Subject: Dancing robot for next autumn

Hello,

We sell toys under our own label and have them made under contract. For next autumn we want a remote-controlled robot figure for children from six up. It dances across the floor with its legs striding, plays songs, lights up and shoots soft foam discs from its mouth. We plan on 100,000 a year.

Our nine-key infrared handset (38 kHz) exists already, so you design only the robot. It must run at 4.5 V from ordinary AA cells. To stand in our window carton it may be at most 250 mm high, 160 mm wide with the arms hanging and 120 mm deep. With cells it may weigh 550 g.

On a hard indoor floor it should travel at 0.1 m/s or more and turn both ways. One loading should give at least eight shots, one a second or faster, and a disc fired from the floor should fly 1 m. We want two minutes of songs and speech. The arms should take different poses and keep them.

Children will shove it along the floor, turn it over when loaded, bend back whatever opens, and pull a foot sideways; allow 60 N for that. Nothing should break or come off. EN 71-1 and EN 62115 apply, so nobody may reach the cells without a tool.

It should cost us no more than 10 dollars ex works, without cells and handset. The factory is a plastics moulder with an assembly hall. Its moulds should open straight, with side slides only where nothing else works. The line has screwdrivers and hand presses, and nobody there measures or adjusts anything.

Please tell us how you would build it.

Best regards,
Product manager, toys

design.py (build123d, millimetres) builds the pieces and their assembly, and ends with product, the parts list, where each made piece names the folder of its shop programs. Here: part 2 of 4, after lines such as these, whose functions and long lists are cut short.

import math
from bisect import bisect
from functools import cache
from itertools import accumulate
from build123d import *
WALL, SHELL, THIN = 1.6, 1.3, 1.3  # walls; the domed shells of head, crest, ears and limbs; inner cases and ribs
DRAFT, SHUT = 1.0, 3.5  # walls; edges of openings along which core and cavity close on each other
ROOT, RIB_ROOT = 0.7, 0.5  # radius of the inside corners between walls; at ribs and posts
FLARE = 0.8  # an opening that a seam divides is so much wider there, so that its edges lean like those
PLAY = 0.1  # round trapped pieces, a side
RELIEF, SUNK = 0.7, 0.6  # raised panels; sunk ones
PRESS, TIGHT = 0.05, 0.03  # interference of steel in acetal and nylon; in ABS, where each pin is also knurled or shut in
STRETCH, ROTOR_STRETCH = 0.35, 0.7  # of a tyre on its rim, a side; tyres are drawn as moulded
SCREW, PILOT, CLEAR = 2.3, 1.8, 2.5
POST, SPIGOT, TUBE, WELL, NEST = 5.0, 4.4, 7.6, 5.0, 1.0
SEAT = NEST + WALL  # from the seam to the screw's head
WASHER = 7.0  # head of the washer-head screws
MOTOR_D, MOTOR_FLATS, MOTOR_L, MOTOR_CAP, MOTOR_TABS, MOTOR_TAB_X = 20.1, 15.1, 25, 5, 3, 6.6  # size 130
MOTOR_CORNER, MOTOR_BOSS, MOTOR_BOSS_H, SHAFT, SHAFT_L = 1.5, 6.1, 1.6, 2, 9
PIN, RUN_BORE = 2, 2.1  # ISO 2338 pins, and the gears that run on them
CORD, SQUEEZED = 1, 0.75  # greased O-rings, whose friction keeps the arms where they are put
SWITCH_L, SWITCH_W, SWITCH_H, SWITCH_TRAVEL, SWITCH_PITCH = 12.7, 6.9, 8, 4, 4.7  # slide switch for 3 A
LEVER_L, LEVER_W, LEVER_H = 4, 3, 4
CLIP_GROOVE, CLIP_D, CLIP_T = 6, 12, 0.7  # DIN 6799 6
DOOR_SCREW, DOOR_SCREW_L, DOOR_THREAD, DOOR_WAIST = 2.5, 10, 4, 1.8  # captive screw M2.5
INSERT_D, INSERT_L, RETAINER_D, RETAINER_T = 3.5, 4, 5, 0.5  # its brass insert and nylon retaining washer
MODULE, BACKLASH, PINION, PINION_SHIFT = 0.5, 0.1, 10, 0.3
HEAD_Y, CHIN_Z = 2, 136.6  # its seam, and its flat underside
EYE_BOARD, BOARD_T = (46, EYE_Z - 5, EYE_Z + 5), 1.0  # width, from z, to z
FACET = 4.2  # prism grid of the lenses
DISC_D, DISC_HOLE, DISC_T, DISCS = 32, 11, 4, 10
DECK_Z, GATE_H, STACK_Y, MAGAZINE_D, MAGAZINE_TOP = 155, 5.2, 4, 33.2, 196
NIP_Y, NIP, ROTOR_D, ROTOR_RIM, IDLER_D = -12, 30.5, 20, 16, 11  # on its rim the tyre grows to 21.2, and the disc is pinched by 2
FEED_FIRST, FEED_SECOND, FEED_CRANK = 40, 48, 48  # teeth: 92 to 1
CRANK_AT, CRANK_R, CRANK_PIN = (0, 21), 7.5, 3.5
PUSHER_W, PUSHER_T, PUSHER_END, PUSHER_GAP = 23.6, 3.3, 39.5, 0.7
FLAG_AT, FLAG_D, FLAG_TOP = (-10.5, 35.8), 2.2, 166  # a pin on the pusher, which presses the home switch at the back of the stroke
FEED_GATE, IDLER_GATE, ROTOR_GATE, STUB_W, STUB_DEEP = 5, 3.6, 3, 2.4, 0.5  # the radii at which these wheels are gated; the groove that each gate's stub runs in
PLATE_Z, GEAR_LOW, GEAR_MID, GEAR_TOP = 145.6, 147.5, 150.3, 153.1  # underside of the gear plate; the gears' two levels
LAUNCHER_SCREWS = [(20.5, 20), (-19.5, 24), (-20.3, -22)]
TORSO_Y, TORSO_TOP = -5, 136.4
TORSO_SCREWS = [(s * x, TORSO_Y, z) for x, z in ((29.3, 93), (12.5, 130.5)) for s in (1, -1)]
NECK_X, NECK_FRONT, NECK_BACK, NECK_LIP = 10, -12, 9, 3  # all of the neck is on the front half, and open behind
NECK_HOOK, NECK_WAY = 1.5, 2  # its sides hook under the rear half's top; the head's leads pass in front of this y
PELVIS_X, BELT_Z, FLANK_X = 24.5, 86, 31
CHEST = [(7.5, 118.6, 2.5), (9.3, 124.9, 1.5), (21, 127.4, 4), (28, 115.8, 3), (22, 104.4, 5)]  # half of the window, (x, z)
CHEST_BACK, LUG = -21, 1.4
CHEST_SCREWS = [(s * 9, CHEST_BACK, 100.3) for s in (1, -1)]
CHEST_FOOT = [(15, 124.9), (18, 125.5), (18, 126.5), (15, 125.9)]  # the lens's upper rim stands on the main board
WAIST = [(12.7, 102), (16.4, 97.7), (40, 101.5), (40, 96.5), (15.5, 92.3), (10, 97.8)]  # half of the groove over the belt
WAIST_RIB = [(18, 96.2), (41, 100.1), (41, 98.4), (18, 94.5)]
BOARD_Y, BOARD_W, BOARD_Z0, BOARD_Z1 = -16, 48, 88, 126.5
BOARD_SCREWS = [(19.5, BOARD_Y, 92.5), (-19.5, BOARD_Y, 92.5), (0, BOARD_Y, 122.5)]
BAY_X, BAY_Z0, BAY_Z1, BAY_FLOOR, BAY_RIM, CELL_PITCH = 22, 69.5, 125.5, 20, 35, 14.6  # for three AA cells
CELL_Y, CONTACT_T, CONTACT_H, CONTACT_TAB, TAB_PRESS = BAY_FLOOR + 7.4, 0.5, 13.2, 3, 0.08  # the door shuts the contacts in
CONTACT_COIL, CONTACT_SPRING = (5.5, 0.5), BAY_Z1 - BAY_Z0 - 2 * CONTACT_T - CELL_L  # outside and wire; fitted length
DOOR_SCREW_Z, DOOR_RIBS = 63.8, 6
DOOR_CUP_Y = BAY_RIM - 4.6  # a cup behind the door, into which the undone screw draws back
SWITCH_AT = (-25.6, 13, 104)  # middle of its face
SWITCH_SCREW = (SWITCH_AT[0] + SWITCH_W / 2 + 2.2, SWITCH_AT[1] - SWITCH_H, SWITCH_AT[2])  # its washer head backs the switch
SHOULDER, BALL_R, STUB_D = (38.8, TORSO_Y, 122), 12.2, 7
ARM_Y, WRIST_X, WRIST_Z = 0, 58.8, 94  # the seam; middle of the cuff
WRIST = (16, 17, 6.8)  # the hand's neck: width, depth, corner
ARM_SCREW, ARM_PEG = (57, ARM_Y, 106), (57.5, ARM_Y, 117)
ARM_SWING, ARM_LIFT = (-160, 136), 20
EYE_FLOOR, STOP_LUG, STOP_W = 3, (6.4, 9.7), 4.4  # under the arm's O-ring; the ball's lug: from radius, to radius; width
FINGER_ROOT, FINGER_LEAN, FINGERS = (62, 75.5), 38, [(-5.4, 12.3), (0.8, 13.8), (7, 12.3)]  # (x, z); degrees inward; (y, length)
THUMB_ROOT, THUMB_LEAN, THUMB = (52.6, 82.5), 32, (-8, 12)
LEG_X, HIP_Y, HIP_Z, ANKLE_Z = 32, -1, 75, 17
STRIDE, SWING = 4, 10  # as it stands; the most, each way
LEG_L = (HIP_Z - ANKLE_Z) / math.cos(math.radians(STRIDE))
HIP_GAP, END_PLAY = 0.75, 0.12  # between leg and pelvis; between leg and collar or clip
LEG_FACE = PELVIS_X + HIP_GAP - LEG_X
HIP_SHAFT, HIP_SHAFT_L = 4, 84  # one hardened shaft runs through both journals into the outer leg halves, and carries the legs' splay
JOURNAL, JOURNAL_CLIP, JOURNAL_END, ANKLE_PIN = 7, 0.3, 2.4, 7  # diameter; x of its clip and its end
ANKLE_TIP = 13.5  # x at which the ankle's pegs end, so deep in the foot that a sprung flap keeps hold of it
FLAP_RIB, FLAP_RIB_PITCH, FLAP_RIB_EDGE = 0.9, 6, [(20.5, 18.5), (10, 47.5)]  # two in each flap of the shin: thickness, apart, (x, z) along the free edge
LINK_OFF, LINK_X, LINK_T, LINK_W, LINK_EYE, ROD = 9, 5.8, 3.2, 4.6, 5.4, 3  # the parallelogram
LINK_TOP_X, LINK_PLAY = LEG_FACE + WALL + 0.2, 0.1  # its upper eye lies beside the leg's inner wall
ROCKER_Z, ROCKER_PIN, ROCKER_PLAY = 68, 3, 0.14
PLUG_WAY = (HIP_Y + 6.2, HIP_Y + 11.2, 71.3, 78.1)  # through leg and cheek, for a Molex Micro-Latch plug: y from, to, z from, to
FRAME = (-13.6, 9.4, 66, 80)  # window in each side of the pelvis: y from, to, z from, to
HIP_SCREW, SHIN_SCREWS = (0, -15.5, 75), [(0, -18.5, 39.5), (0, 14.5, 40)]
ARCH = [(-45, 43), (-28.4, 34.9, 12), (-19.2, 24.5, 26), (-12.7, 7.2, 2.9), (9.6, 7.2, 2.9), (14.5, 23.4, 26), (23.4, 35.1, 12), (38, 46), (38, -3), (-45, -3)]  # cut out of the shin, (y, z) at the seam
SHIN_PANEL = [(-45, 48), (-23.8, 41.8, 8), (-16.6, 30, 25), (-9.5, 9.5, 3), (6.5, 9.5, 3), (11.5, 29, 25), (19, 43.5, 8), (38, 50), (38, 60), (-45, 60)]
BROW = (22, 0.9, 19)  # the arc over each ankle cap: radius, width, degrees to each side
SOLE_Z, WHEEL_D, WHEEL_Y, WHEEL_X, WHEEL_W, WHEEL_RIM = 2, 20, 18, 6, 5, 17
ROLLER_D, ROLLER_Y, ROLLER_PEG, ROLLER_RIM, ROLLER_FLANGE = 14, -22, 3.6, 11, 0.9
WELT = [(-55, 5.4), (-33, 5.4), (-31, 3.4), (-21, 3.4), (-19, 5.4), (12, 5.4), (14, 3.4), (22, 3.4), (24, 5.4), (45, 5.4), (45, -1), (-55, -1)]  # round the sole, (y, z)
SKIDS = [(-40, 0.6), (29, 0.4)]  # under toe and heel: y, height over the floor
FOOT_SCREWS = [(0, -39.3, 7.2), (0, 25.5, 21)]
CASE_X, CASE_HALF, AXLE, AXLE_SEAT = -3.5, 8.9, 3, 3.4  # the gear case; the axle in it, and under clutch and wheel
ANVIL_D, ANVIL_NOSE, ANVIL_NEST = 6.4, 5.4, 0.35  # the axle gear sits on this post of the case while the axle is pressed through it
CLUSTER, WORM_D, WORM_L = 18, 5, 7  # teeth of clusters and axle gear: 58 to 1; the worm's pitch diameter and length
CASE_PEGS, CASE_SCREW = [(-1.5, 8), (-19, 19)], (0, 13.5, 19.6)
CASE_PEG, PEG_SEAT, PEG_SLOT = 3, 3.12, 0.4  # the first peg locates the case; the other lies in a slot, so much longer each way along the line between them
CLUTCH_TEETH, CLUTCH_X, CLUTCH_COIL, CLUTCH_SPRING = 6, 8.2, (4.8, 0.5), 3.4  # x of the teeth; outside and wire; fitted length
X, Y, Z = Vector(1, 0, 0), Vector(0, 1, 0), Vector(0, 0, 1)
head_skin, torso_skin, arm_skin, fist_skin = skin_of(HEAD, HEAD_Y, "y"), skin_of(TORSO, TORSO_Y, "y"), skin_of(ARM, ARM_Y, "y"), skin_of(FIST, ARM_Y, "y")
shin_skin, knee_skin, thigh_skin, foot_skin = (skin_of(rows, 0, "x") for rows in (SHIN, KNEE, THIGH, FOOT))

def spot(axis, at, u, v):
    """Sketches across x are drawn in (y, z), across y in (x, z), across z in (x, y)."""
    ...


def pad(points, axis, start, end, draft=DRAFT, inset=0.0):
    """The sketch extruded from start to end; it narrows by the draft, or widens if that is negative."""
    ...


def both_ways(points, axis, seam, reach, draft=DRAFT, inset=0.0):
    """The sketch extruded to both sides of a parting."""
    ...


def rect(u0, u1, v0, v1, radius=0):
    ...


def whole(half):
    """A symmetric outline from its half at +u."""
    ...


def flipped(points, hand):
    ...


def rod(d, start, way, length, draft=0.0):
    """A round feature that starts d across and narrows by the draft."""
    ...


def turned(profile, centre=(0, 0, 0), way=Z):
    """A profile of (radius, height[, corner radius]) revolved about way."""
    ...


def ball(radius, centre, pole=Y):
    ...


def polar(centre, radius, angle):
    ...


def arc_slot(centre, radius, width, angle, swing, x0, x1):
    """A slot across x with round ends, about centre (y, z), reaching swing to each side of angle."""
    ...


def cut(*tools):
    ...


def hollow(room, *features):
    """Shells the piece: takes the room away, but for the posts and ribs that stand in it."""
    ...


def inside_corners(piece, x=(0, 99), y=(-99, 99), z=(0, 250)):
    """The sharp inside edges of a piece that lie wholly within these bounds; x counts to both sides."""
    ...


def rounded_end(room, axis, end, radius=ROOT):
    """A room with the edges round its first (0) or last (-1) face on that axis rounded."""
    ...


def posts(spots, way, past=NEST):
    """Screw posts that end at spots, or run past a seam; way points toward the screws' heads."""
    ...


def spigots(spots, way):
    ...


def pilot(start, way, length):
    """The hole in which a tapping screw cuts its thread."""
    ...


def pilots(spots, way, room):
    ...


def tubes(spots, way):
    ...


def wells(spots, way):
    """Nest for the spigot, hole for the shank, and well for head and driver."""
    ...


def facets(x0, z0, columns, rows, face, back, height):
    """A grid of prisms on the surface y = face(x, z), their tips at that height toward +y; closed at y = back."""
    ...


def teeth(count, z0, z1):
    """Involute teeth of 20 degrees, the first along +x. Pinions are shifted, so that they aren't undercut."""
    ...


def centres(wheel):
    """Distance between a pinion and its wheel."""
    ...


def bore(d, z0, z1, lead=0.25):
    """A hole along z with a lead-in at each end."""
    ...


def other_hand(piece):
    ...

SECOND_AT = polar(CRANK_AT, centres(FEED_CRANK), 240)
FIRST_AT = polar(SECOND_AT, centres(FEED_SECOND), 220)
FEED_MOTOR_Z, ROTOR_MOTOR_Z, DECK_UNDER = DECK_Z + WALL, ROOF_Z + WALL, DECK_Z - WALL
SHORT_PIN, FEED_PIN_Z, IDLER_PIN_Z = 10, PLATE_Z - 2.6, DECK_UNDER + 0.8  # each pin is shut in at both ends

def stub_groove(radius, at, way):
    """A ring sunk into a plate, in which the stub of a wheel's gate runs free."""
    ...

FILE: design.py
def make_gear_plate():
    with BuildPart() as plate:
        add(pad([(24.5, 15, 5), (25, 24.5, 4), (-24, 29, 4), (-24.7, -27, 4), (-16, -26.5, 4), (-8, -2, 10)], "z", PLATE_Z, PLATE_Z + WALL, 0))
        cut(stub_groove(FEED_GATE, (*SECOND_AT, PLATE_Z + WALL), -Z))
        add([rod(TUBE + 0.2, (*p, PLATE_Z + 1), Z, DECK_UNDER - PLATE_Z - 1, DRAFT) for p in LAUNCHER_SCREWS])
        for p in (FIRST_AT, SECOND_AT, CRANK_AT):
            add([rod(POST, (*p, PLATE_Z + 0.8), -Z, 4.3, DRAFT), rod(POST - 1, (*p, PLATE_Z), Z, GEAR_LOW - PLAY - PLATE_Z)])
            cut(rod(PIN - TIGHT, (*p, FEED_PIN_Z), Z, 6))
        cut(*(turned([(0, 1), (CLEAR / 2, 1), (CLEAR / 2, -WALL), (WELL / 2, -WALL), (WELL / 2 + 0.1, -9), (0, -9)], (*p, DECK_UNDER)) for p in LAUNCHER_SCREWS))
    return plate.part


def make_feed_pinion():
    with BuildPart() as pinion:
        add(teeth(PINION, 0, 4.5))
        cut(bore(SHAFT - PRESS, 0, 4.5, 0.15))
    return pinion.part


def feed_cluster(count):
    """A wheel on z = 0 with its pinion above it."""
    with BuildPart() as cluster:
        add([teeth(count, 0, GEAR_TOP - GEAR_MID - 0.3), teeth(PINION, 1, GEAR_TOP - GEAR_LOW)])
        cut(bore(RUN_BORE, 0, GEAR_TOP - GEAR_LOW, 0.1))
    return cluster.part


def make_first_feed_gear():
    return feed_cluster(FEED_FIRST)


def make_second_feed_gear():
    return feed_cluster(FEED_SECOND)


def make_crank_gear():
    face = GEAR_TOP - GEAR_MID - 0.3
    with BuildPart() as gear:
        add(teeth(FEED_CRANK, -face, 0))
        add([rod(4, (0, 0, -1), -Z, GEAR_TOP - GEAR_LOW - 1, DRAFT), rod(CRANK_PIN, (CRANK_R, 0, -1), Z, DECK_Z + PUSHER_T - 0.5 - GEAR_TOP + 1, DRAFT * 0.6)])
        add(rod(POST - 0.6, (0, 0, -0.5), Z, 1.9, DRAFT))  # shuts its pin in
        cut(rod(RUN_BORE, (0, 0, 0.3), -Z, 7))
    return gear.part


def make_pusher():
    slot = CRANK_AT[1] + CRANK_R
    with BuildPart() as pusher:
        add(pad(rect(-PUSHER_W / 2, PUSHER_W / 2, STACK_Y + 13, PUSHER_END, 1), "z", 0, PUSHER_T, DRAFT))
        add(rod(FLAG_D + 0.1, (*FLAG_AT, 1), Z, FLAG_TOP - DECK_Z - 1, DRAFT * 0.6))
        cut(rod(DISC_D + 0.6, (0, STACK_Y + PUSHER_GAP, -1), Z, 6, -DRAFT))
        cut(pad(rect(-CRANK_R - 2.1, CRANK_R + 2.1, slot - CRANK_PIN / 2 - 0.07, slot + CRANK_PIN / 2 + 0.07, 1.7), "z", -1, 5, -DRAFT * 0.6))
    return pusher.part


def make_rotor():
    with BuildPart() as rotor:
        r = ROTOR_RIM / 2
        add(turned([(0, 0), (r + 0.7, 0), (r + 0.7, 0.9), (r, 0.9), (r, 4.1), (r - 0.3, 4.4), (r - 1.3, 4.4), (r - 1.4, 1.4), (2.5, 1.4), (2.4, 4.4), (0, 4.4)]))
        cut(bore(SHAFT - PRESS, 0, 4.4))
    return rotor.part


def make_rotor_tyre():
    with BuildPart() as tyre:  # stretched over the rim
        add(turned([(ROTOR_RIM / 2 - ROTOR_STRETCH, 0), (ROTOR_D / 2, 0, 0.5), (ROTOR_D / 2, 3.5, 0.5), (ROTOR_RIM / 2 - ROTOR_STRETCH, 3.5)]))
    return tyre.part


def make_idler():
    with BuildPart() as idler:
        r = IDLER_D / 2
        add(turned([(0, 0), (2.3, 0), (2.3, 0.3), (r, 0.3), (r - 0.05, 4.5), (r - 1.3, 4.5), (r - 1.4, 1.7), (2.4, 1.7), (2.3, 4.8), (0, 4.8)]))
        cut(bore(RUN_BORE, 0, 4.8))
    return idler.part


# Torso

def torso_trims(side, inset=0.0):
    """Flats cut from the skin: beside the pelvis, at the shoulders and on top."""
    flats = [flipped(p, s) for s in (1, -1) for p in (rect(PELVIS_X, 50, 40, BELT_Z, ROOT), [(FLANK_X, 150), (FLANK_X, 109.6), (36, 102.2), (50, 102.2), (50, 150)])] + [rect(-45, 45, TORSO_TOP, 155)]
    return [pad(p, "y", TORSO_Y - side, TORSO_Y + side * 42, -DRAFT * 0.6, -inset) for p in flats]


NECK_IN, NECK_LOW, NECK_LEDGE, NECK_LIP_Z = NECK_X - WALL, TORSO_TOP - WALL - PLAY - SHELL, TORSO_TOP - WALL - PLAY, CHIN_Z + WALL + 0.3


def neck():
    """The head is closed round it, and its leads are laid in from behind and plugged, before the torso gets its back."""
    top = NECK_LIP_Z + 1.8
    side = [(NECK_IN - NECK_HOOK, NECK_LOW), (NECK_X, NECK_LOW), (NECK_X, NECK_LIP_Z), (NECK_X + NECK_LIP, NECK_LIP_Z), (NECK_X + NECK_LIP, top), (NECK_IN, top), (NECK_IN, NECK_LEDGE), (NECK_IN - NECK_HOOK, NECK_LEDGE)]
    front = [pad(rect(-NECK_X, NECK_X, 135, NECK_LIP_Z + 0.8), "y", TORSO_Y, NECK_FRONT, DRAFT * 0.6), pad(rect(-NECK_X - NECK_LIP, NECK_X + NECK_LIP, NECK_LIP_Z, top), "y", TORSO_Y, NECK_FRONT - NECK_LIP, DRAFT * 0.6)]
    return front, [pad(flipped(side, s), "y", TORSO_Y, NECK_BACK, DRAFT * 0.6) for s in (1, -1)]


def neck_way(side):
    """The leads' way through the top of each half; in the rear one also the slits for the neck's sides."""
    if side < 0:
        return [pad(rect(-NECK_IN, NECK_IN, NECK_LEDGE, NECK_LIP_Z + 3), "y", TORSO_Y, NECK_FRONT + WALL, SHUT)]
    slits = [pad(flipped(rect(NECK_IN - PLAY, NECK_X + PLAY, z0, z1), s), "y", NECK_BACK + PLAY, TORSO_Y - 1, -draft)
             for s in (1, -1) for z0, z1, draft in ((NECK_LOW - PLAY, TORSO_TOP - 0.5, DRAFT * 0.6), (TORSO_TOP - 0.7, TORSO_TOP + 0.5, SHUT))]
    return [pad(rect(-NECK_IN - 1, NECK_IN + 1, NECK_LEDGE - 1, TORSO_TOP + 1), "y", TORSO_Y - 1, NECK_WAY, SHUT), *slits]


def hip_window(play=0.0):
    """(y, z) of the window in each side of the pelvis, which is highest at the seam."""
    y0, y1, z0, z1 = FRAME
    return [(y0, z0 + play), (TORSO_Y, z0 + play - FLARE), (y1, z0 + play), (y1, z1 - play), (TORSO_Y, z1 - play + FLARE), (y0, z1 - play)]


def torso_notches(side):
    """Openings that the seam divides: for the shoulders' stubs and for the hip frame."""
    return [*(rod(STUB_D + 0.15, (s * 27, *SHOULDER[1:]), X * s, 8) for s in (1, -1)), *(pad(hip_window(), "x", s * 21, s * 27, 0) for s in (1, -1))]


def sunk(panel, side):
    """A panel sunk into the torso."""
    return pad(panel, "y", TORSO_Y - side, TORSO_Y + side * 40, -DRAFT * 0.6) - torso_skin(-SUNK, side)


def make_torso_front():
    with BuildPart() as shell:
        add(torso_skin(0, -1))
        add([torso_skin(RELIEF, -1) & pad(flipped([(25.5, 80), (40, 80), (40, 92.5), (25.5, 88.5)], s), "y", TORSO_Y + 1, -45, DRAFT * 0.6) for s in (1, -1)])  # belt
        collar, groin = whole([(11, 140), (8.4, 126.6, 3)]), whole([(11.5, 65.8, 1), (19.2, 55.9)])
        ramp = pad(whole([(24, 70), (24, 64.7), (8, 60.6, 1)]), "y", -17, -29, -30)  # the groin panel's lower edge slopes, so that it leaves no feather edge
        pockets = [flipped([(27, 82.5), (19.5, 82.5, 1), (17.3, 73, 1), (27, 67.5)], s) for s in (1, -1)]
        cut(sunk(whole(WAIST), -1).cut(*(pad(flipped(WAIST_RIB, s), "y", TORSO_Y + 2, -35, DRAFT * 0.6) for s in (1, -1))))
        cut(*(sunk(panel, -1) for panel in (collar, *pockets)), sunk(groin, -1) & ramp)
        cut(*torso_trims(-1))
        front, sides = neck()
        add(front)
        ribs = [pad(flipped(rect(NECK_IN - NECK_HOOK, NECK_X, NECK_LOW, 140), s), "y", TORSO_Y + 1, -30, -DRAFT * 0.6) for s in (1, -1)]  # they carry the neck's sides
        hollow(torso_skin(-WALL, -1), *torso_trims(-1, WALL), *posts(TORSO_SCREWS, Y), *posts(BOARD_SCREWS + CHEST_SCREWS, Y, 0), *ribs)
        hollow(pad(rect(-NECK_IN, NECK_IN, NECK_LEDGE - 0.5, TORSO_TOP), "y", TORSO_Y, NECK_FRONT + WALL, SHUT), *ribs)  # opens the leads' way between the ribs
        cut(*neck_way(-1), *torso_notches(-1))
        add([*spigots(TORSO_SCREWS, Y), *sides])
        cut(*pilots(TORSO_SCREWS + BOARD_SCREWS + CHEST_SCREWS, Y, torso_skin(-WALL)))
        cut(chest_window())
    return shell.part


def chest_window():
    return pad(whole(CHEST), "y", CHEST_BACK + 1.5, -36, DRAFT * 0.6, -PLAY)


def chest_face(x, z):
    """Near the front of the chest."""
    return -31.5 + (z - 102) ** 2 / 135 + (abs(x) / 27.5) ** 3.4 * 5.2


def chest_prisms(deep, rise=FACET / 4):
    return facets(-7 * FACET, 103.3, 14, 6, lambda x, z: chest_face(x, z) + deep, -12, rise)


def make_chest_lens():
    with BuildPart() as lens:
        add(pad(whole(CHEST), "y", CHEST_BACK + LUG, -36, DRAFT * 0.6, PLAY) & torso_skin(0.9, -1))
        cut(pad(whole(CHEST), "y", -20, -36, -DRAFT, 2) - chest_prisms(0.4, -0.45))  # the rim stands proud
        add([pad(rect(x - 4, x + 4, z - 3, 105.2, 1.5), "y", CHEST_BACK, CHEST_BACK + LUG, 0) for x, _, z in CHEST_SCREWS])
        cut(pad(whole(CHEST), "y", CHEST_BACK + 3, -36, DRAFT * 0.6, 1.3) & chest_prisms(1.6), *(rod(CLEAR, (x, -25, z), Y, 8) for x, _, z in CHEST_SCREWS))
        add([pad(flipped(CHEST_FOOT, s), "y", CHEST_BACK + LUG - 0.2, BOARD_Y - 0.05, DRAFT * 0.6) for s in (1, -1)])
    return lens.part


def bay(grow, start, end, draft):
    return pad(rect(-BAY_X, BAY_X, BAY_Z0, BAY_Z1, 1), "y", start, end, draft, -grow)


def contact_tabs():
    """(x, z) of the slots in the bay's floor: the plus and minus ends, then the two bridges."""
    top, bottom = BAY_Z1 - CONTACT_T / 2, BAY_Z0 + CONTACT_T / 2
    return [(CELL_PITCH, top), (-CELL_PITCH, bottom), (-CELL_PITCH, top), (0, top), (CELL_PITCH, bottom), (0, bottom)]


def contact_seats():
    """The floor's corner is square where a contact stands in it."""
    seats = []
    for s, end in ((1, BAY_Z1), (-1, BAY_Z0)):
        for x, cells in ((s * CELL_PITCH, 1), (-s * CELL_PITCH / 2, 2)):
            half = contact_outline(cells)[-2][0] + 2 * PLAY
            seats.append(pad(rect(x - half, x + half, end - s * 2, end), "y", BAY_FLOOR, BAY_FLOOR + 1, -DRAFT * 0.6))
    return seats


def door_windows(reach=4):
    return [pad(rect(s * CELL_PITCH / 2 - 2.2, s * CELL_PITCH / 2 + 2.2, BAY_RIM - 1.7, BAY_RIM), "z", BAY_Z1 - 0.3, BAY_Z1 + reach, 0) for s in (1, -1)]


def make_torso_rear():
    sx, sy, sz = SWITCH_AT
    with BuildPart() as shell:
        box = bay(1.75, 6, BAY_RIM, DRAFT * 0.6)
        add([torso_skin(0, 1), box])
        fillet(inside_corners(shell.part), ROOT)
        add([torso_skin(RELIEF, 1) & pad(flipped([(25.5, 80), (40, 80), (40, 92.5), (25.5, 88.5)], s), "y", TORSO_Y - 1, 35, DRAFT * 0.6) for s in (1, -1)])  # belt
        cut(*(sunk(flipped([(25, 99.1), (40, 101.5), (40, 96.5), (25, 93.9)], s), 1) for s in (1, -1)))
        cut(*torso_trims(1), pad(rect(sx - 12, sx + 3.2, sz - 5.6, sz + 5.6, 1), "y", sy + WALL, 30, -DRAFT) - box)
        add(pad([(-3.6, BAY_Z0 - 1), (-3.6, DOOR_SCREW_Z - 3.6, 3.5), (3.6, DOOR_SCREW_Z - 3.6, 3.5), (3.6, BAY_Z0 - 1)], "y", 11, DOOR_CUP_Y, DRAFT * 0.6))
        add(pad(rect(-BAY_X, BAY_X, BAY_Z1 + 0.2, BAY_Z1 + 1.4), "y", BAY_RIM - 0.5, BAY_RIM + WALL, 0))  # hood over the door's tabs
        holder = pad(rect(sx - 8, sx + SWITCH_W / 2 + THIN, sz - SWITCH_L / 2 - THIN, sz + SWITCH_L / 2 + THIN), "y", sy - 5, 25, -DRAFT)
        room = (torso_skin(-WALL, 1) - pad(rect(-40, 40, 50, 140), "y", BAY_FLOOR - WALL - 0.2, 40, 0)) + rounded_end(bay(0.2, 2, BAY_FLOOR - WALL, DRAFT * 0.6), Axis.Y, -1)
        webs = [pad(rect(x - 2.8, x + 2.8, z, TORSO_TOP), "y", y - 1, 25, -DRAFT * 0.6) for x, y, z in TORSO_SCREWS[2:]]
        hollow(room, *torso_trims(1, WALL), *tubes(TORSO_SCREWS, Y), *webs, holder, *posts([SWITCH_SCREW], -Y, 0))
        for bounds in (dict(x=(21, 34.2), z=(67, 88.1)), dict(x=(0, 4), y=(13, 31), z=(60, 68.2)), dict(x=(8, 17), y=(14, 18.5), z=(126, 133.5))):  # round the pelvis inside, the door screw's boss, the upper tubes
            fillet(inside_corners(shell.part, **bounds), RIB_ROOT)
        cradles = [pad(rect(s * CELL_PITCH / 2 - 0.65, s * CELL_PITCH / 2 + 0.65, 80, 115), "y", BAY_FLOOR - 1, BAY_FLOOR + 3.5, DRAFT) for s in (1, -1)]
        cut(rounded_end(bay(0, BAY_FLOOR, 40, -DRAFT * 0.6).cut(*cradles), Axis.Y, 0), *contact_seats(), *door_windows())
        r = (INSERT_D - PRESS) / 2
        cut(turned([(0, -1), (r + 0.3, -1), (r + 0.3, 0), (r, 0.3), (r, INSERT_L), (r - 0.3, INSERT_L), (r - 0.4, DOOR_CUP_Y - BAY_FLOOR), (0, DOOR_CUP_Y - BAY_FLOOR)], (0, DOOR_CUP_Y, DOOR_SCREW_Z), -Y))
        cut(*(pad(rect(x - (CONTACT_TAB - TAB_PRESS) / 2, x + (CONTACT_TAB - TAB_PRESS) / 2, z - CONTACT_T / 2, z + CONTACT_T / 2), "y", BAY_FLOOR - 2, BAY_FLOOR + 0.01, 0) for x, z in contact_tabs()))
        cut(*neck_way(1), *torso_notches(1), *wells(TORSO_SCREWS, Y))
        slot = (LEVER_L + SWITCH_TRAVEL + 1) / 2
        cut(pad(rect(sx - SWITCH_W / 2, sx + SWITCH_W / 2, sz - SWITCH_L / 2, sz + SWITCH_L / 2), "y", sy, sy - SWITCH_H - 1, -DRAFT * 0.6, -PLAY), pilot(SWITCH_SCREW, Y, 12))
        cut(pad(rect(sx - LEVER_W / 2 - 0.3, sx + LEVER_W / 2 + 0.3, sz - slot, sz + slot), "y", sy - 1, sy + WALL + 0.1, 0))
    return shell.part


def make_battery_door():
    face, x = BAY_RIM + THIN, BAY_X + 1.4
    with BuildPart() as door:
        add(pad(whole([(x, BAY_Z1, 1), (x, BAY_Z0 - 1.5, 2), (6, BAY_Z0 - 1.5, 1), (3.8, DOOR_SCREW_Z - 4, 2.5)]), "y", BAY_RIM, face, 0))
        middle, pitch = (BAY_Z0 + BAY_Z1) / 2, 8.5
        bow = rod(330, (-30, face + 3.1 - 165, middle), X, 60)
        ribs = [rect(-x + 2.6, x - 2.6, z - 0.8, z + 0.8) for z in (middle + pitch * (k - (DOOR_RIBS - 1) / 2) for k in range(DOOR_RIBS))]
        rails = [flipped(rect(x - 3, x - 1.2, BAY_Z0 + 1, BAY_Z1 - 1.5), s) for s in (1, -1)]
        add([pad(p, "y", face - 0.5, face + 4, 3) & bow for p in ribs + rails])
        fillet(inside_corners(door.part), RIB_ROOT)
        add([pad(rect(s * CELL_PITCH / 2 - 2, s * CELL_PITCH / 2 + 2, BAY_Z1 - 4, BAY_Z1 + 1.4), "y", BAY_RIM - 1.5, BAY_RIM, 0) for s in (1, -1)])  # tabs
        add(rod(RETAINER_D + 2.6, (0, BAY_RIM, DOOR_SCREW_Z), -Y, BAY_RIM - DOOR_CUP_Y, DRAFT * 0.6))
        cut(rod(RETAINER_D + 0.2, (0, BAY_RIM, DOOR_SCREW_Z), -Y, 6, -DRAFT * 0.6), rod(DOOR_SCREW + 0.2, (0, BAY_RIM - 1, DOOR_SCREW_Z), Y, 5))
    return door.part


def contact_outline(cells):
    """A plate over that many AA cells, with a tab for each; y runs from the bay's floor toward the door."""
    half, tabs = CELL_PITCH * (cells - 1) / 2 + 5, [CELL_PITCH * (k - (cells - 1) / 2) for k in range(cells)]
    legs = [p for x in tabs for p in ((x - CONTACT_TAB / 2, 0, 0.25), (x - CONTACT_TAB / 2, -4.5, 0.8), (x + CONTACT_TAB / 2, -4.5, 0.8), (x + CONTACT_TAB / 2, 0, 0.25))]
    return [(-half, 0, 0.5), *legs, (half, 0, 0.5), (half, CONTACT_H, 1.5), (-half, CONTACT_H, 1.5)]


def contact(cells):
    with BuildPart() as plate:
        add(pad(contact_outline(cells), "z", 0, CONTACT_T, 0))
    return plate.part


def make_end_contact():
    return contact(1)


def make_bridge_contact():
    return contact(2)


def coil(outer, wire, length):
    with BuildPart() as spring:
        with BuildSketch():
            Circle(outer / 2)
            Circle(outer / 2 - wire, mode=Mode.SUBTRACT)
        extrude(amount=length)
    return spring.part


def make_contact_spring():
    return coil(*CONTACT_COIL, CONTACT_SPRING)


def make_main_board():
    """Its +z faces the chest lens, and its y is the robot's height over the board's lower edge."""
    with BuildPart() as board:
        with BuildSketch():
            with BuildLine():
                Polyline(*whole([(BOARD_W / 2, 0), (BOARD_W / 2, BOARD_Z1 - BOARD_Z0)]), close=True)
            make_face()
            with Locations([(x, z - BOARD_Z0) for x, _, z in BOARD_SCREWS]):
                Circle(1.35, mode=Mode.SUBTRACT)
        extrude(amount=BOARD_T)
    return board.part


# Arms

def make_shoulder_ball_left():
    """About its centre, the stub toward -x."""
    flat, back = FLANK_X + 0.05 - SHOULDER[0], ARM_Y - SHOULDER[1]
    flange = FLANK_X - WALL - SQUEEZED - SHOULDER[0]
    with BuildPart() as shoulder:
        add(ball(BALL_R, (0, 0, 0)))
        add(ball(BALL_R + 0.5, (0, 0, 0)) & pad([(-11, 4.2), (-1, 3.6, 1), (1.6, -3.5, 1), (-4, -8.2, 1), (-11, -8.2)], "y", -1, -20, DRAFT))  # shield
        cut(pad(rect(-20, 20, -20, 20), "y", back, 20, 0), pad([(flat, 0), (flat + 0.2, 20), (-30, 20), (-30, -20), (flat + 0.2, -20)], "z", -20, 20, 0))
        ribs = [pad(rib, "y", back + 1, -20, -DRAFT * 0.6) for rib in (rect(-13, 13, -0.5, 0.5), rect(-0.5, 0.5, -13, 13), rect(STOP_LUG[0], 13, -STOP_W / 2, STOP_W / 2))]
        hollow(shoulder_room(), rod(POST, (0, back + 1, 0), -Y, 20, -DRAFT * 0.6), *ribs)
        add([rod(POST - 0.06, (0, back - 0.5, 0), Y, EYE_FLOOR + SQUEEZED + 0.5, DRAFT * 0.6), pad(rect(*STOP_LUG, -STOP_W / 2, STOP_W / 2), "y", back - 0.2, back + 2.2, DRAFT * 0.6)])  # the screw seats on the post
        add(turned([(0, flat + 0.5), (STUB_D / 2, flat + 0.5), (STUB_D / 2, flange), (4.7, flange - 0.05), (4.7, flange - WALL + 0.1), (0, flange - WALL)], way=X))
        cut(pilot((0, back + EYE_FLOOR + SQUEEZED, 0), -Y, 18.4), shoulder_coring())
    return shoulder.part


def make_shoulder_ball_right():
    return other_hand(make_shoulder_ball_left())


def shoulder_room(wall=SHELL):
    back, flat = ARM_Y - SHOULDER[1], FLANK_X - SHOULDER[0]
    dome = turned([(0, back + 1), (BALL_R - wall - 0.9, back + 1), (BALL_R - wall - 1.1, wall - BALL_R - 0.4, BALL_R - wall - 1.3), (0, wall - BALL_R - 0.4)], way=Y)
    return dome - pad(rect(-30, flat + wall + 0.3, -20, 20), "y", back + 2, -20, -DRAFT)


def shoulder_coring():
    x = FLANK_X - SHOULDER[0]
    return pad(rect(x - 2.7, x - 0.6, -1.3, 1.3), "y", 6, -1.5, DRAFT)


def ball_room(grow=0.3):
    """What the arm leaves free for the ball."""
    r, lean = BALL_R + grow, math.tan(math.radians(SHUT))
    return turned([(0, 6.5), (r + 0.2 + 6.5 * lean, 6.5), (r + 0.2 - (r + 0.3) * lean, -r - 0.3, r - 0.05), (0, -r - 0.3)], SHOULDER, Y)


def under_cuff(side, rise=0.0):
    return pad(rect(40, 80, 80, WRIST_Z + rise), "y", ARM_Y - side, ARM_Y + side * 20, -DRAFT * 0.6)


def wrist(grow=0.0):
    width, deep, corner = WRIST
    return rect(WRIST_X - width / 2 - grow, WRIST_X + width / 2 + grow, ARM_Y - deep / 2 - grow, ARM_Y + deep / 2 + grow, corner + grow)


def wrist_hole():
    return pad(wrist(PLAY), "z", WRIST_Z - 1, WRIST_Z + WALL + 0.25, 0)

def arm_half(side):
    plate = [(51.5, 102.4, 1), (52.6, 105.4, 1), (65.5, 114.5, 3), (75, 115), (75, 105), (62, 102, 8)]
    cuff = [(40, 90), (80, 90), (80, 100), (51.5, 98.6, 2), (46.5, 108), (40, 108)]
    with BuildPart() as half:
        add(arm_skin(0, side))
        add([arm_skin(0.5, side) & pad(p, "y", ARM_Y - side, ARM_Y + side * 20, DRAFT * 0.6) for p in (plate, cuff)])
        cut(under_cuff(side))
    return half.part


def make_arm_front_left():
    with BuildPart() as shell:
        add(arm_half(-1))
        hollow(arm_skin(-SHELL, -1), under_cuff(-1, WALL), *posts([ARM_SCREW], Y), rod(3, Vector(ARM_PEG) + Y, -Y, 20, -DRAFT))
        add([*spigots([ARM_SCREW], Y), rod(2, Vector(ARM_PEG) - Y, Y, 3.5)])
        cut(ball_room(), wrist_hole(), *pilots([ARM_SCREW], Y, arm_skin(-WALL)))
    return shell.part


def arm_eye(grow=0.0):
    """The round end behind the ball."""
    r = BALL_R - 0.6 + grow
    return turned([(0, 0.3 * min(grow, 0)), (r, 0.3 * min(grow, 0)), (r - 0.3, 10.6 + grow, 7 + grow), (0, 10.6 + grow)], (SHOULDER[0], ARM_Y, SHOULDER[2]), Y) - pad(rect(0, FLANK_X + 2.3 - grow, 90, 150), "y", ARM_Y - 1, 20, -DRAFT) - (
        Pos(SHOULDER) * Rot(0, ARM_LIFT, 0) * pad(rect(-40, FLANK_X + 2.3 - grow - SHOULDER[0], -30, 30), "y", ARM_Y - SHOULDER[1] - 1, 25, -DRAFT))


def make_arm_rear_left():
    eye, stop = Vector(SHOULDER[0], ARM_Y, SHOULDER[2]), rect(STOP_LUG[0] + 0.2, STOP_LUG[0] + 2.4, STOP_W / 2 + 0.04, 11)
    stops = [[polar(polar((eye.X, eye.Z), u, a), s * v, a + 90) for u, v, _ in stop] for a, s in ((0, 1), (-ARM_LIFT, -1))]  # the ball's lug runs between their ends
    with BuildPart() as shell:
        add([arm_half(1), arm_eye()])
        hollow(arm_skin(-SHELL, 1) + arm_eye(-SHELL), under_cuff(1, WALL), *tubes([ARM_SCREW], Y), rod(4.4, Vector(ARM_PEG) - Y, Y, 20, -DRAFT * 0.6),
               rod(WASHER + 2.8, eye - Y, Y, 20, -DRAFT * 0.6), *(pad(p, "y", ARM_Y - 1, 20, -DRAFT * 0.6) for p in stops))
        cut(wrist_hole(), *wells([ARM_SCREW], Y), rod(2.1, Vector(ARM_PEG) - Y, Y, 7))
        cut(turned([(0, -1), (POST / 2 + 0.05, -1), (POST / 2 + 0.05, EYE_FLOOR), (WASHER / 2 + 0.2, EYE_FLOOR), (WASHER / 2 + 0.35, 15), (0, 15)], eye, Y))
    return shell.part


def make_arm_front_right():
    return other_hand(make_arm_front_left())


def make_arm_rear_right():
    return other_hand(make_arm_rear_left())


def finger(root, lean, y, length):
    tip = 2.9 - 0.08 * length
    return turned([(0, 0), (2.9, 0), (tip, length, tip - 0.2), (0, length)], spot("y", y, *root), spot("y", 0, *polar((0, 0), 1, 270 - lean)))


def hand_core(grow=0.0):
    return pad(wrist(grow - 1.1), "z", 102, 75 - grow, DRAFT * 0.6)


def make_hand_left():
    with BuildPart() as hand:
        add(fist_skin())
        add(fist_skin(RELIEF) & both_ways([(63.3, 91, 1), (65, 76, 2), (75, 74.5), (75, 91)], "y", ARM_Y, 20))  # knuckle plate
        add(fist_skin(RELIEF + 0.4) & both_ways([(68.6, 88.5), (67.6, 77.5), (75, 77.5), (75, 88.5)], "y", ARM_Y, 20))  # and the panel on it
        cut(both_ways(rect(40, 80, WRIST_Z - 0.2, 110), "y", ARM_Y, 20, -DRAFT * 0.6))
        flange = both_ways(rect(40, 80, WRIST_Z + WALL + 0.2, WRIST_Z + 2 * WALL + 0.3), "y", ARM_Y, 20, DRAFT * 0.6)
        add([pad(wrist(), "z", 90, WRIST_Z + WALL + 1, 0), pad(wrist(0.9), "z", WRIST_Z, 100, 0) & flange])
        add([*(finger(FINGER_ROOT, FINGER_LEAN, *f) for f in FINGERS), finger(THUMB_ROOT, THUMB_LEAN, *THUMB)])
        cut(hand_core())
    return hand.part


def make_hand_right():
    return other_hand(make_hand_left())


# Hips

HIP, ROD_Y = (HIP_Y, HIP_Z), HIP_Y - LINK_OFF
FRAME_X, FRAME_FLOOR = PELVIS_X - WALL, ROCKER_Z + ROCKER_PIN / 2 + 0.4  # inner face of the pelvis; underside of the frame's floor
ROD_L, ROD_HEAD, ROCKER_X = 14, LEG_X + LINK_TOP_X + LINK_T + 0.2, LEG_X + LEG_FACE + WALL / 2
ROD_PROFILE = [(0, -ROD_L), (ROD / 2 - 0.3, -ROD_L), (ROD / 2, -ROD_L + 0.4), (ROD / 2, 0), (2.2, 0), (2.2, 0.5), (1.9, 0.8), (0, 0.8)]
LAP_SCREWS, LAP_Z, LAP_END = [(-9, HIP_Y - 6.8), (-9, HIP_Y + 6.8)], FRAME_FLOOR + THIN, -5.5  # the bracket laps the frame, so that each leg is closed before the two are joined
HIP_SHAFT_PROFILE = [(0, 0), (HIP_SHAFT / 2 - 0.4, 0), (HIP_SHAFT / 2, 0.6), (HIP_SHAFT / 2, HIP_SHAFT_L - 0.6), (HIP_SHAFT / 2 - 0.4, HIP_SHAFT_L), (0, HIP_SHAFT_L)]


def cheek_holes(s, end=45):
    """For the shaft, the link's pin and the foot's plug; the last is open to the cheek's rear edge."""
    y0, y1, z0, z1 = PLUG_WAY
    return [rod(HIP_SHAFT + 0.15, (s * (FRAME_X - 1.8), *HIP), X * s, end - FRAME_X + 1.8), rod(ROD - TIGHT, (s * (ROD_HEAD - ROD_L), ROD_Y, HIP_Z), X * s, end - ROD_HEAD + ROD_L),
            pad(rect(y0, y1 + 1, z0, z1, 0.5), "x", s * (FRAME_X - 1.8), s * end, -DRAFT * 0.6)]


def hip_cheek(s, floor):
    """The plate that fills a window of the pelvis, with the leg's hollow journal and the seat of the link's pin."""
    y0, y1, z0, z1 = FRAME
    r, collar, groove, end = JOURNAL / 2, LEG_X + LEG_FACE - END_PLAY, LEG_X + JOURNAL_CLIP, LEG_X + JOURNAL_END
    with BuildPart() as cheek:
        lip = pad(flipped(rect(15, FRAME_X - 0.25, HIP_Z, z1 + 2.2), s), "y", y0, y1, 0)  # it lies inside the pelvis
        add(both_ways(flipped(rect(FRAME_X - 1.5, 30, y0 + PLAY, y1 - PLAY), s), "z", floor, 15, DRAFT * 0.6) & both_ways(flipped(rect(10, PELVIS_X, y0 - 1, y1 + 1), s), "z", HIP_Z, 15, DRAFT * 0.6)
            & (pad(hip_window(PLAY), "x", s * 15, s * 30, 0) + lip))
        add(pad(flipped(rect(ROD_HEAD - ROD_L - THIN, FRAME_X - 0.5, ROD_Y - 3, ROD_Y + 3), s), "z", floor, HIP_Z + 3, DRAFT * 0.6))
        add(turned([(0, FRAME_X), (r + 1.2, FRAME_X), (r + 1.2, collar), (r, collar), (r, groove), (CLIP_GROOVE / 2, groove), (CLIP_GROOVE / 2, groove + CLIP_T + 0.05), (r, groove + CLIP_T + 0.05),
                    (r, end - 0.3), (r - 0.3, end), (0, end)], (0, *HIP), X * s))
        cut(*cheek_holes(s))
        cut(pad(rect(20 * s, 26 * s, HIP_Y - 3.3, HIP_Y + 3.3), "z", FRAME_FLOOR, z0 - 1, -DRAFT))
    return cheek.part


def make_hip_frame():
    y0, y1, wide = FRAME[0] + 2 * PLAY, PLUG_WAY[0] - 2 * PLAY, LAP_SCREWS[1][1] - HIP_Y + 3
    with BuildPart() as frame:
        add([pad([(-12, HIP_Y - wide, 2), (10, HIP_Y - wide), (14.5, y0), (FRAME_X, y0), (FRAME_X, y1), (2, y1), (-6, HIP_Y + wide), (-12, HIP_Y + wide, 2)], "z", FRAME_FLOOR, LAP_Z, 0), hip_cheek(1, LAP_Z - THIN / 2)])
        add([rod(POST, (0, HIP_Y, FRAME_FLOOR + 1), -Z, ROCKER_PIN + 1.6, DRAFT * 0.6), rod(POST, (0, HIP_Y, FRAME_FLOOR + 1), Z, 1.7)])
        add([rod(POST, (*p, FRAME_FLOOR + 1), -Z, 6.5, DRAFT * 0.6) for p in LAP_SCREWS])
        cut(pilot((0, HIP_Y, FRAME_FLOOR - ROCKER_PIN - 0.6), Z, 6.6), *(pilot((*p, LAP_Z), -Z, 8) for p in LAP_SCREWS))
    return frame.part


def make_hip_bracket():
    y0, y1, wide = FRAME[0] + 2 * PLAY, PLUG_WAY[0] - 2 * PLAY, LAP_SCREWS[1][1] - HIP_Y + 3
    with BuildPart() as bracket:
        add([pad([(-FRAME_X, y0), (-14.5, y0), (LAP_END, HIP_Y - wide, 2), (LAP_END, HIP_Y + wide, 2), (-12, HIP_Y + wide), (-15, y1), (-FRAME_X, y1)], "z", LAP_Z, LAP_Z + THIN, 0), hip_cheek(-1, LAP_Z + THIN / 2)])
        cut(*(rod(CLEAR, (*p, LAP_Z - 1), Z, 4) for p in LAP_SCREWS))
    return bracket.part


def make_hip_shaft():
    with BuildPart() as shaft:
        add(turned(HIP_SHAFT_PROFILE))
    return shaft.part


def make_rocker():
    with BuildPart() as rocker:
        add(both_ways(whole([(2, 5.2, 5), (8, 3.6, 10), (PELVIS_X - PLAY, 1.7), (PELVIS_X - PLAY, -1.7), (8, -3.6, 10), (2, -5.2, 5)]), "z", 0, ROCKER_PIN / 2 + 0.1))
        add([turned([(0, FRAME_X), (ROCKER_PIN / 2, FRAME_X), (ROCKER_PIN / 2, ROCKER_X + 1.7), (ROCKER_PIN / 2 - 0.4, ROCKER_X + 2.1), (0, ROCKER_X + 2.1)], way=X * s) for s in (1, -1)])
        cut(bore(POST + ROCKER_PLAY / 2, -ROCKER_PIN / 2 - 0.1, ROCKER_PIN / 2 + 0.1))
    return rocker.part


def link_line(rise):
    """(y, z) along the link, that far over its inner face. It is cranked outward, to pass the gear case."""
    return [(0, LINK_TOP_X + rise), (-LINK_EYE / 2 - 0.5, LINK_TOP_X + rise), (13.5 - LEG_L, LINK_X + rise), (-LEG_L, LINK_X + rise)]


def make_link():
    """Its z is measured like the leg's x."""
    eyes = [(0, *link_line(0)[k]) for k in (0, -1)]
    with BuildPart() as link:
        add(pad([*link_line(0), *link_line(LINK_T)[::-1]], "x", -LINK_W / 2, LINK_W / 2, 0))
        add([rod(LINK_EYE, p, Z, LINK_T) for p in eyes])
        cut(*(Pos(0, y, 0) * bore(ROD + LINK_PLAY, z, z + LINK_T) for _, y, z in eyes))
    return link.part


def make_link_pin():
    with BuildPart() as pin:  # knurled in its seat; the head keeps the link on
        add(turned(ROD_PROFILE))
    return pin.part


# Legs: upright, the seam on x = 0, +x outward

LEG_ANKLE = (HIP_Y, HIP_Z - LEG_L)


def leg_face(inset=0.0):
    """The flat that lies beside the pelvis."""
    return pad([(LEG_FACE, 95), (LEG_FACE, 61.5), (-14, 54), (-30, 54), (-30, 95)], "y", -30, 30, 0, -inset)


def arch(side):
    return pad(ARCH, "x", -side, side * 30, SHUT)


def leg_half(side):
    with BuildPart() as half:
        add(shin_skin(RELIEF, side))
        brow = arc_slot((HIP_Y, ANKLE_Z + 11.5 - BROW[0]), *BROW[:2], 90, BROW[2], side * 15, side * 31)
        cut(pad(SHIN_PANEL, "x", -side, side * 30, -DRAFT * 0.6) - brow - shin_skin(0, side))  # leaves a border along the arches, and the brow
        add([knee_skin(0, side), thigh_skin(0, side), rod(WASHER + 1.4, HIP_SCREW, X * side, 7.5 if side < 0 else SEAT, DRAFT)])
        if side > 0:
            add(knee_skin(0.6, side) & pad(rect(HIP_Y - 8, HIP_Y + 8, 51, 60.5, 2), "x", 2, 20, DRAFT))  # knee plate
        add(turned([(0, 22.6), (7.2, 22.6), (7, 25), (5.2, 25), (4.8, 24.3), (3.6, 24.3), (3, 24.9), (0, 25)], (0, *LEG_ANKLE), X * side))  # ankle cap
        if side < 0:
            cut(leg_face())
    return half.part


def leg_rooms(side, wall=SHELL):
    return [shin_skin(-wall, side), knee_skin(-wall, side), thigh_skin(-wall, side)]


def ankle_peg(side):
    """It turns in the foot's wall."""
    r = ANKLE_PIN / 2
    return turned([(r - 1.2, ANKLE_TIP), (r - 0.45, ANKLE_TIP), (r - 0.07, ANKLE_TIP + 0.4), (r, 19.5), (r + 0.9, 19.5), (r + 1, 23), (r - 1.3, 23)], (0, *LEG_ANKLE), X * side)


def flap_ribs(side):
    """They run from the ankle's peg up to the knee, and stiffen the flap."""
    (_, low), (x, high) = FLAP_RIB_EDGE
    blade = pad(rect(HIP_Y - FLAP_RIB / 2, HIP_Y + FLAP_RIB / 2, low - 2, high + 2), "x", side * x, side * 30, -DRAFT * 0.6)
    with BuildPart() as room:
        add(shin_skin(0.03 - SHELL, side) & pad(rect(HIP_Y - 8, HIP_Y + 8, low - 0.5, high + 0.5), "x", side, side * 30, 0))
        cut(*(Pos(0, s * FLAP_RIB_PITCH / 2, 0) * blade for s in (1, -1)))
        fillet([e for e in room.edges() if e.geom_type != GeomType.LINE and e.length > high - low and abs(e.center().Y - HIP_Y) < FLAP_RIB_PITCH], RIB_ROOT)
    return (shin_skin(-SHELL / 2, side) & pad(flipped([*FLAP_RIB_EDGE, (30, high), (30, low)], side), "y", HIP_Y - 5, HIP_Y + 5, 0)) - room.part


def hip_scoop(grow=0.0):
    """It lays the hip screw's washer head bare."""
    return rod(WASHER + 0.4 + 2 * grow, Vector(HIP_SCREW) + X * (SEAT - grow), X, 40, -DRAFT * 0.6)


def make_leg_outer_left():
    start, end, r = JOURNAL_END + 0.4, HIP_SHAFT_L / 2 - LEG_X + 0.3, HIP_SHAFT / 2
    socket = [rod(JOURNAL, (start, *HIP), X, 15, -DRAFT * 0.6), pad(rect(HIP_Y - 0.6, HIP_Y + 0.6, 63, 90), "x", start + 0.3, 20, -DRAFT * 0.6)]  # for the end of the hip shaft, on a web
    with BuildPart() as shell:
        add(leg_half(1))
        hollow(Compound(leg_rooms(1)[0].fuse(*leg_rooms(1)[1:]).solids()), *posts(SHIN_SCREWS, -X), rod(WASHER + 2.6, Vector(HIP_SCREW) - X, X, 20, -DRAFT * 0.6), *socket)
        add([ankle_peg(1), *spigots(SHIN_SCREWS, -X)])
        y, z = LEG_ANKLE
        for bounds in (dict(x=(21, 22.9), y=(y - 5, y + 5), z=(z - 5, z + 5)), dict(x=(5, 17), z=(36, 43.5)), dict(x=(8, 12.5), y=(HIP_Y - 4, HIP_Y + 4), z=(HIP_Z - 4, HIP_Z + 4))):  # round the ankle's peg, the posts, the shaft's socket
            fillet(inside_corners(shell.part, **bounds), RIB_ROOT)
        add(flap_ribs(1))
        cut(turned([(0, start - 0.1), (r + 0.5, start - 0.1), (r + 0.14, start + 0.3), (r + 0.06, end), (0, end)], (0, *HIP), X), hip_scoop())
        cut(arch(1), *wells([HIP_SCREW], X), *pilots(SHIN_SCREWS, -X, shin_skin(-WALL)))
    return shell.part


def make_leg_inner_left():
    web = pad(rect(HIP_Y - 0.6, HIP_Y + 0.6, HIP_Z, 90), "x", -0.3, LEG_FACE, -DRAFT * 0.6)  # ties the hip's boss to the top
    with BuildPart() as shell:
        add(leg_half(-1))
        hollow(Compound(leg_rooms(-1)[0].fuse(*leg_rooms(-1)[1:]).solids()), leg_face(WALL), *tubes(SHIN_SCREWS, -X), *posts([HIP_SCREW], X), web)
        add([ankle_peg(-1), flap_ribs(-1), *spigots([HIP_SCREW], X), rod(JOURNAL + 3, (JOURNAL_CLIP - END_PLAY, *HIP), -X, JOURNAL_CLIP - LEG_FACE - 1, -DRAFT * 0.6)])
        cut(arch(-1), *wells(SHIN_SCREWS, -X), pilot(Vector(HIP_SCREW) + X * NEST, -X, 6.9), rod(JOURNAL + 0.27, (LEG_FACE - 0.5, *HIP), X, 10, DRAFT * 0.6))
        wall = (LEG_FACE - 1, LEG_FACE + WALL + 0.1)  # slots for the link's pin, whose ends stop the swing, for the foot's plug and for the rocker
        cut(arc_slot(HIP, LINK_OFF, ROD + 0.2, 180, SWING - 0.6, *wall), pad(rect(*PLUG_WAY, 0.8), "x", *wall, 0))
        cut(pad(rect(HIP_Y - ROCKER_PIN / 2 - ROCKER_PLAY, HIP_Y + ROCKER_PIN / 2 + ROCKER_PLAY, ROCKER_Z - 2, ROCKER_Z + 1.9, 1.2), "x", *wall, 0))
    return shell.part


def make_leg_outer_right():
    return other_hand(make_leg_outer_left())


def make_leg_inner_right():
    return other_hand(make_leg_inner_left())


# Feet: the seam on x = 0, +x outward

AXLE_AT, ROLLER_AT, ANKLE_AT = (WHEEL_Y, WHEEL_D / 2), (ROLLER_Y, ROLLER_D / 2), (HIP_Y, ANKLE_Z)
REAR_CLUSTER_AT, FRONT_CLUSTER_AT = ((WHEEL_Y - k * centres(CLUSTER), WHEEL_D / 2) for k in (1, 2))
WORM_Z, MOTOR_Y = WHEEL_D / 2 + (WORM_D + MODULE * CLUSTER) / 2 + PLAY, -3
AXLE_HEAD = WHEEL_X + WHEEL_W + 3  # x of the face under the axle's head
AXLE_L = AXLE_HEAD - CASE_X + CASE_HALF


def under_sole(side, rise=0.0):
    return pad(rect(-60, 60, -10, SOLE_Z + rise), "x", -side, side * 25, -DRAFT * 0.6)


def foot_notches(side):
    """The opening under the shin, and on the outer side those for the wheels, with room for the clutch to slip."""
    top = pad([(-17, 40), (-17, 25.8, 2.2), (15.5, 25.8, 2.7), (15.5, 40)], "x", -side, side * 25, SHUT)
    slots = [pad(rect(y - half, y + half, -1, SOLE_Z + THIN + 0.4), "x", WHEEL_X + WHEEL_W + 1.2, -1, -SHUT) for y, half in ((WHEEL_Y, 8.3), (ROLLER_Y, 6.8))]
    return [top, *(slots if side > 0 else [])]


def peg_slot(start, end, draft, wall=0.0):
    """The seat of the gear case's far peg, or with a wall its socket."""
    (y0, z0), (y1, z1), r = *CASE_PEGS, PEG_SEAT / 2 + wall
    along = math.degrees(math.atan2(z1 - z0, y1 - y0))
    corners = [(*polar(polar((y1, z1), u * (r + PEG_SLOT), along), v * r, along + 90), r - 0.1) for u, v in ((1, 1), (-1, 1), (-1, -1), (1, -1))]
    return pad(corners, "x", start, end, draft)


def foot_half(side, *features):
    case = CASE_X + side * (CASE_HALF + PLAY)
    with BuildPart() as half:
        add(foot_skin(0, side))
        add(foot_skin(0.5, side) & pad([(-55, 15), (-37, 18.5, 8), (-31, 26), (-31, 40), (-55, 40)], "x", -side, side * 25, DRAFT * 0.6))  # toe cap
        add(foot_skin(0.5, side) & pad(WELT, "x", -side, side * 25, DRAFT * 0.6))
        cut(under_sole(side))
        add([pad(rect(y, y + 3, z, SOLE_Z + 0.6), "x", 0, side * 4, DRAFT) for y, z in SKIDS])
        sockets = [rod(5.4, (case, *CASE_PEGS[0]), X * side, 20, -DRAFT * 0.6), peg_slot(case, case + side * 20, -DRAFT * 0.6, (5.4 - PEG_SEAT) / 2)]
        hollow(foot_skin(-SHELL, side), under_sole(side, THIN), *sockets, *features)
        cut(*foot_notches(side), rod(ANKLE_PIN + 0.2, (side * 16.5, *ANKLE_AT), X * side, 5))
        cut(rod(PEG_SEAT, (case, *CASE_PEGS[0]), X * side, 15.5 - abs(case), DRAFT * 0.6), peg_slot(case, side * 15.5, DRAFT * 0.6))
    return half.part


def make_foot_outer_left():
    pegs = [turned([(0, x), (d / 2 - 0.35, x), (d / 2 - 0.01 * (end - x), x + 0.3), (d / 2, end), (shoulder / 2, end), (shoulder / 2 + 0.16, end + 15), (0, end + 15)], (0, *at), X)
            for at, d, shoulder, x, end in (((ROD_Y, ANKLE_Z), ROD, 4.2, LINK_X - 0.2, LINK_X + LINK_T + 0.2), (ROLLER_AT, ROLLER_PEG, 4.4, WHEEL_X - 0.4, WHEEL_X + WHEEL_W + 0.2))]  # for link and roller
    brace = pad(rect(ROD_Y - 0.6, ROD_Y + 0.6, ANKLE_Z - 5, ANKLE_Z + 4.5), "x", LINK_X + LINK_T + 0.6, 25, -DRAFT * 0.6)
    with BuildPart() as shell:
        add(foot_half(1, *posts(FOOT_SCREWS, -X), *pegs, brace, rod(4, (AXLE_HEAD + 1.4, *AXLE_AT), X, 10, -DRAFT)))
        add(spigots(FOOT_SCREWS, -X))
        cut(*pilots(FOOT_SCREWS, -X, foot_skin(-WALL)))
    return shell.part


def make_foot_inner_left():
    with BuildPart() as shell:
        add(foot_half(-1, *tubes(FOOT_SCREWS, -X)))
        cut(*wells(FOOT_SCREWS, -X))
    return shell.part


def make_foot_outer_right():
    return other_hand(make_foot_outer_left())


def make_foot_inner_right():
    return other_hand(make_foot_inner_left())


# The drive in each foot. The gear case's seam lies on x = 0.

CASE_IN, CLUSTER_PIN = MOTOR_FLATS / 2 + 0.05, 16
MOTOR_END, MOTOR_LOW, MOTOR_TOP = MOTOR_Y - MOTOR_L, WORM_Z - MOTOR_D / 2 - PLAY, WORM_Z + MOTOR_D / 2 + PLAY
CASE_ROOM = [(MOTOR_END - PLAY, MOTOR_LOW), (MOTOR_Y + 0.6, MOTOR_LOW), (MOTOR_Y + 2, 4.75, 2), (WHEEL_Y + 5.3, 4.75, 4), (WHEEL_Y + 5.3, 15.6, 4), (17.6, 16.4), (17.6, 22.5, 2), (MOTOR_Y + 3, 22.5), (MOTOR_Y + 3, MOTOR_TOP, 0.5), (MOTOR_END - PLAY, MOTOR_TOP)]
FACES = (-1.2, 1.5, 4.2)  # a cluster along its pin: its wheel ends 0.3 short of the middle figure
GEAR_X, GEAR_W = FACES[2] + 0.25, 2.6  # the axle gear: the anvil's end, and its width from there


def case_cuts(side):
    """Where the case is open: over the motor's end, to clear the instep, at its terminals and at its bearings."""
    top = pad([(MOTOR_END - 5, WORM_Z + 0.6), (MOTOR_END + 0.5, WORM_Z + 0.6), (MOTOR_END + 2.5, 22), (-15, 25.5), (-15, 32), (MOTOR_END - 5, 32)], "x", -side, side * 12, SHUT, -0.5)
    low = pad(rect(-2.2, 2.2, 8.5, 12.5), "y", MOTOR_END - 3, MOTOR_END + 0.5, 0)
    return [top, low, rod(MOTOR_BOSS + 0.2, (0, MOTOR_END - 3, WORM_Z), Y, MOTOR_L + 4.5)]


def case_half(side, *features):
    wall = 1.15
    with BuildPart() as half:
        add(pad(CASE_ROOM, "x", 0, side * CASE_HALF, DRAFT * 0.6, -wall - 0.05))
        face = pad(rect(MOTOR_Y + 0.1, MOTOR_Y + 1.2, 13.5, 30), "x", -side, side * 10, -DRAFT * 0.6)  # the motor bears on it
        hollow(pad(CASE_ROOM, "x", -side, side * CASE_IN, DRAFT * 0.6, -0.1), face, *features)
        r = CASE_PEG / 2
        add([turned([(0, -0.5), (r, -0.5), (r, 2.3), (r - 0.3, 2.7), (0, 2.7)], (side * CASE_HALF, *p), X * side) for p in CASE_PEGS])
        cut(*case_cuts(side), rod(AXLE + 0.1, (0, *AXLE_AT), X * side, 12))
        cut(*(rod(PIN + PRESS * side, (0, *p), X * side, CLUSTER_PIN / 2 + PLAY * (side > 0)) for p in (FRONT_CLUSTER_AT, REAR_CLUSTER_AT)))  # blind, so that the pins are shut in
    return half.part


def make_gear_case():
    with BuildPart() as case:
        web = pad(rect(CASE_SCREW[1] - 2, CASE_SCREW[1] + 2, CASE_SCREW[2], 24), "x", 1, -10, -DRAFT * 0.6)
        add(case_half(-1, *posts([CASE_SCREW], X), web, rod(4, (FACES[0] - 0.15, *FRONT_CLUSTER_AT), -X, 10, -DRAFT * 0.6), rod(3.9, (1, *REAR_CLUSTER_AT), -X, 12, -DRAFT * 0.6)))
        r, nose, step = ANVIL_D / 2, ANVIL_NOSE / 2, GEAR_X - ANVIL_NEST - 0.15
        anvil = turned([(AXLE / 2 + 0.15, -CASE_IN - 0.3), (r + 0.12, -CASE_IN - 0.3), (r, step), (nose, step), (nose - 0.1, GEAR_X), (AXLE / 2 + 0.28, GEAR_X)], (0, *AXLE_AT), X)
        add(anvil - pad(rect(WHEEL_Y - 5, WHEEL_Y - 1.1, 0, WHEEL_D), "x", FACES[1] - 0.3, GEAR_X + 1, -DRAFT))  # open toward the cluster's wheel
        add([*spigots([CASE_SCREW], X), rod(3.8, (-0.5, *REAR_CLUSTER_AT), X, FACES[1] + 0.45)])
        cut(pilot(Vector(CASE_SCREW) + X * NEST, -X, 8.6), rod(PIN - PRESS, (2, *REAR_CLUSTER_AT), -X, 3))
    return case.part


def make_gear_case_lid():
    with BuildPart() as lid:
        add(case_half(1, *tubes([CASE_SCREW], X), rod(4, (FACES[2] + 0.15, *FRONT_CLUSTER_AT), X, 10, -DRAFT * 0.6), *(rod(d, (7.2, *p), X, 3) for d, p in ((4, REAR_CLUSTER_AT), (5.5, AXLE_AT)))))
        cut(*wells([CASE_SCREW], X))
    return lid.part


def make_worm():
    """One start, right-handed, along z."""
    lead, tip, root = math.pi * MODULE, WORM_D / 2 + MODULE, WORM_D / 2 - 1.2 * MODULE
    half = lambda r: lead / 4 + (r - WORM_D / 2) * math.tan(math.radians(20))
    section = Face(Wire.make_polygon([(r, 0, s * half(r)) for r, s in ((root, -1), (tip + 0.05, -1), (tip + 0.05, 1), (root, 1))]))
    groove = Solid.sweep(section, Edge.make_helix(lead, lead, WORM_D / 2), is_frenet=True)
    with BuildPart() as worm:
        add(Rot(0, 0, 45) * rod(2 * tip, (0, 0, 0), Z, WORM_L))
        for k in range(-1, 5):
            cut(Pos(0, 0, k * lead) * groove)
        cut(bore(SHAFT - PRESS, 0, WORM_L, 0.15))
    return worm.part


def make_cluster():
    with BuildPart() as cluster:
        add([teeth(CLUSTER, FACES[0], FACES[1] - 0.3), teeth(PINION, 0, FACES[2])])
        cut(bore(RUN_BORE, FACES[0], FACES[2], 0.1))
    return cluster.part


def make_axle_gear():
    with BuildPart() as gear:
        add(teeth(CLUSTER, -ANVIL_NEST, GEAR_W))
        cut(bore(AXLE - 2 * PRESS, PLAY, GEAR_W), rod(ANVIL_NOSE + 0.15, (0, 0, PLAY), -Z, 1, -5))
    return gear.part


def clutch_teeth(z, grow=0.0):
    ridge = pad([(-0.95 - grow, z - 0.05), (-0.25 - grow, z + 0.65 + grow), (0.25 + grow, z + 0.65 + grow), (0.95 + grow, z - 0.05)], "x", 2.6 - 2 * grow, 4.2 + 2 * grow, 0)
    return [Rot(0, 0, k * 360 / CLUTCH_TEETH) * ridge for k in range(CLUTCH_TEETH)]
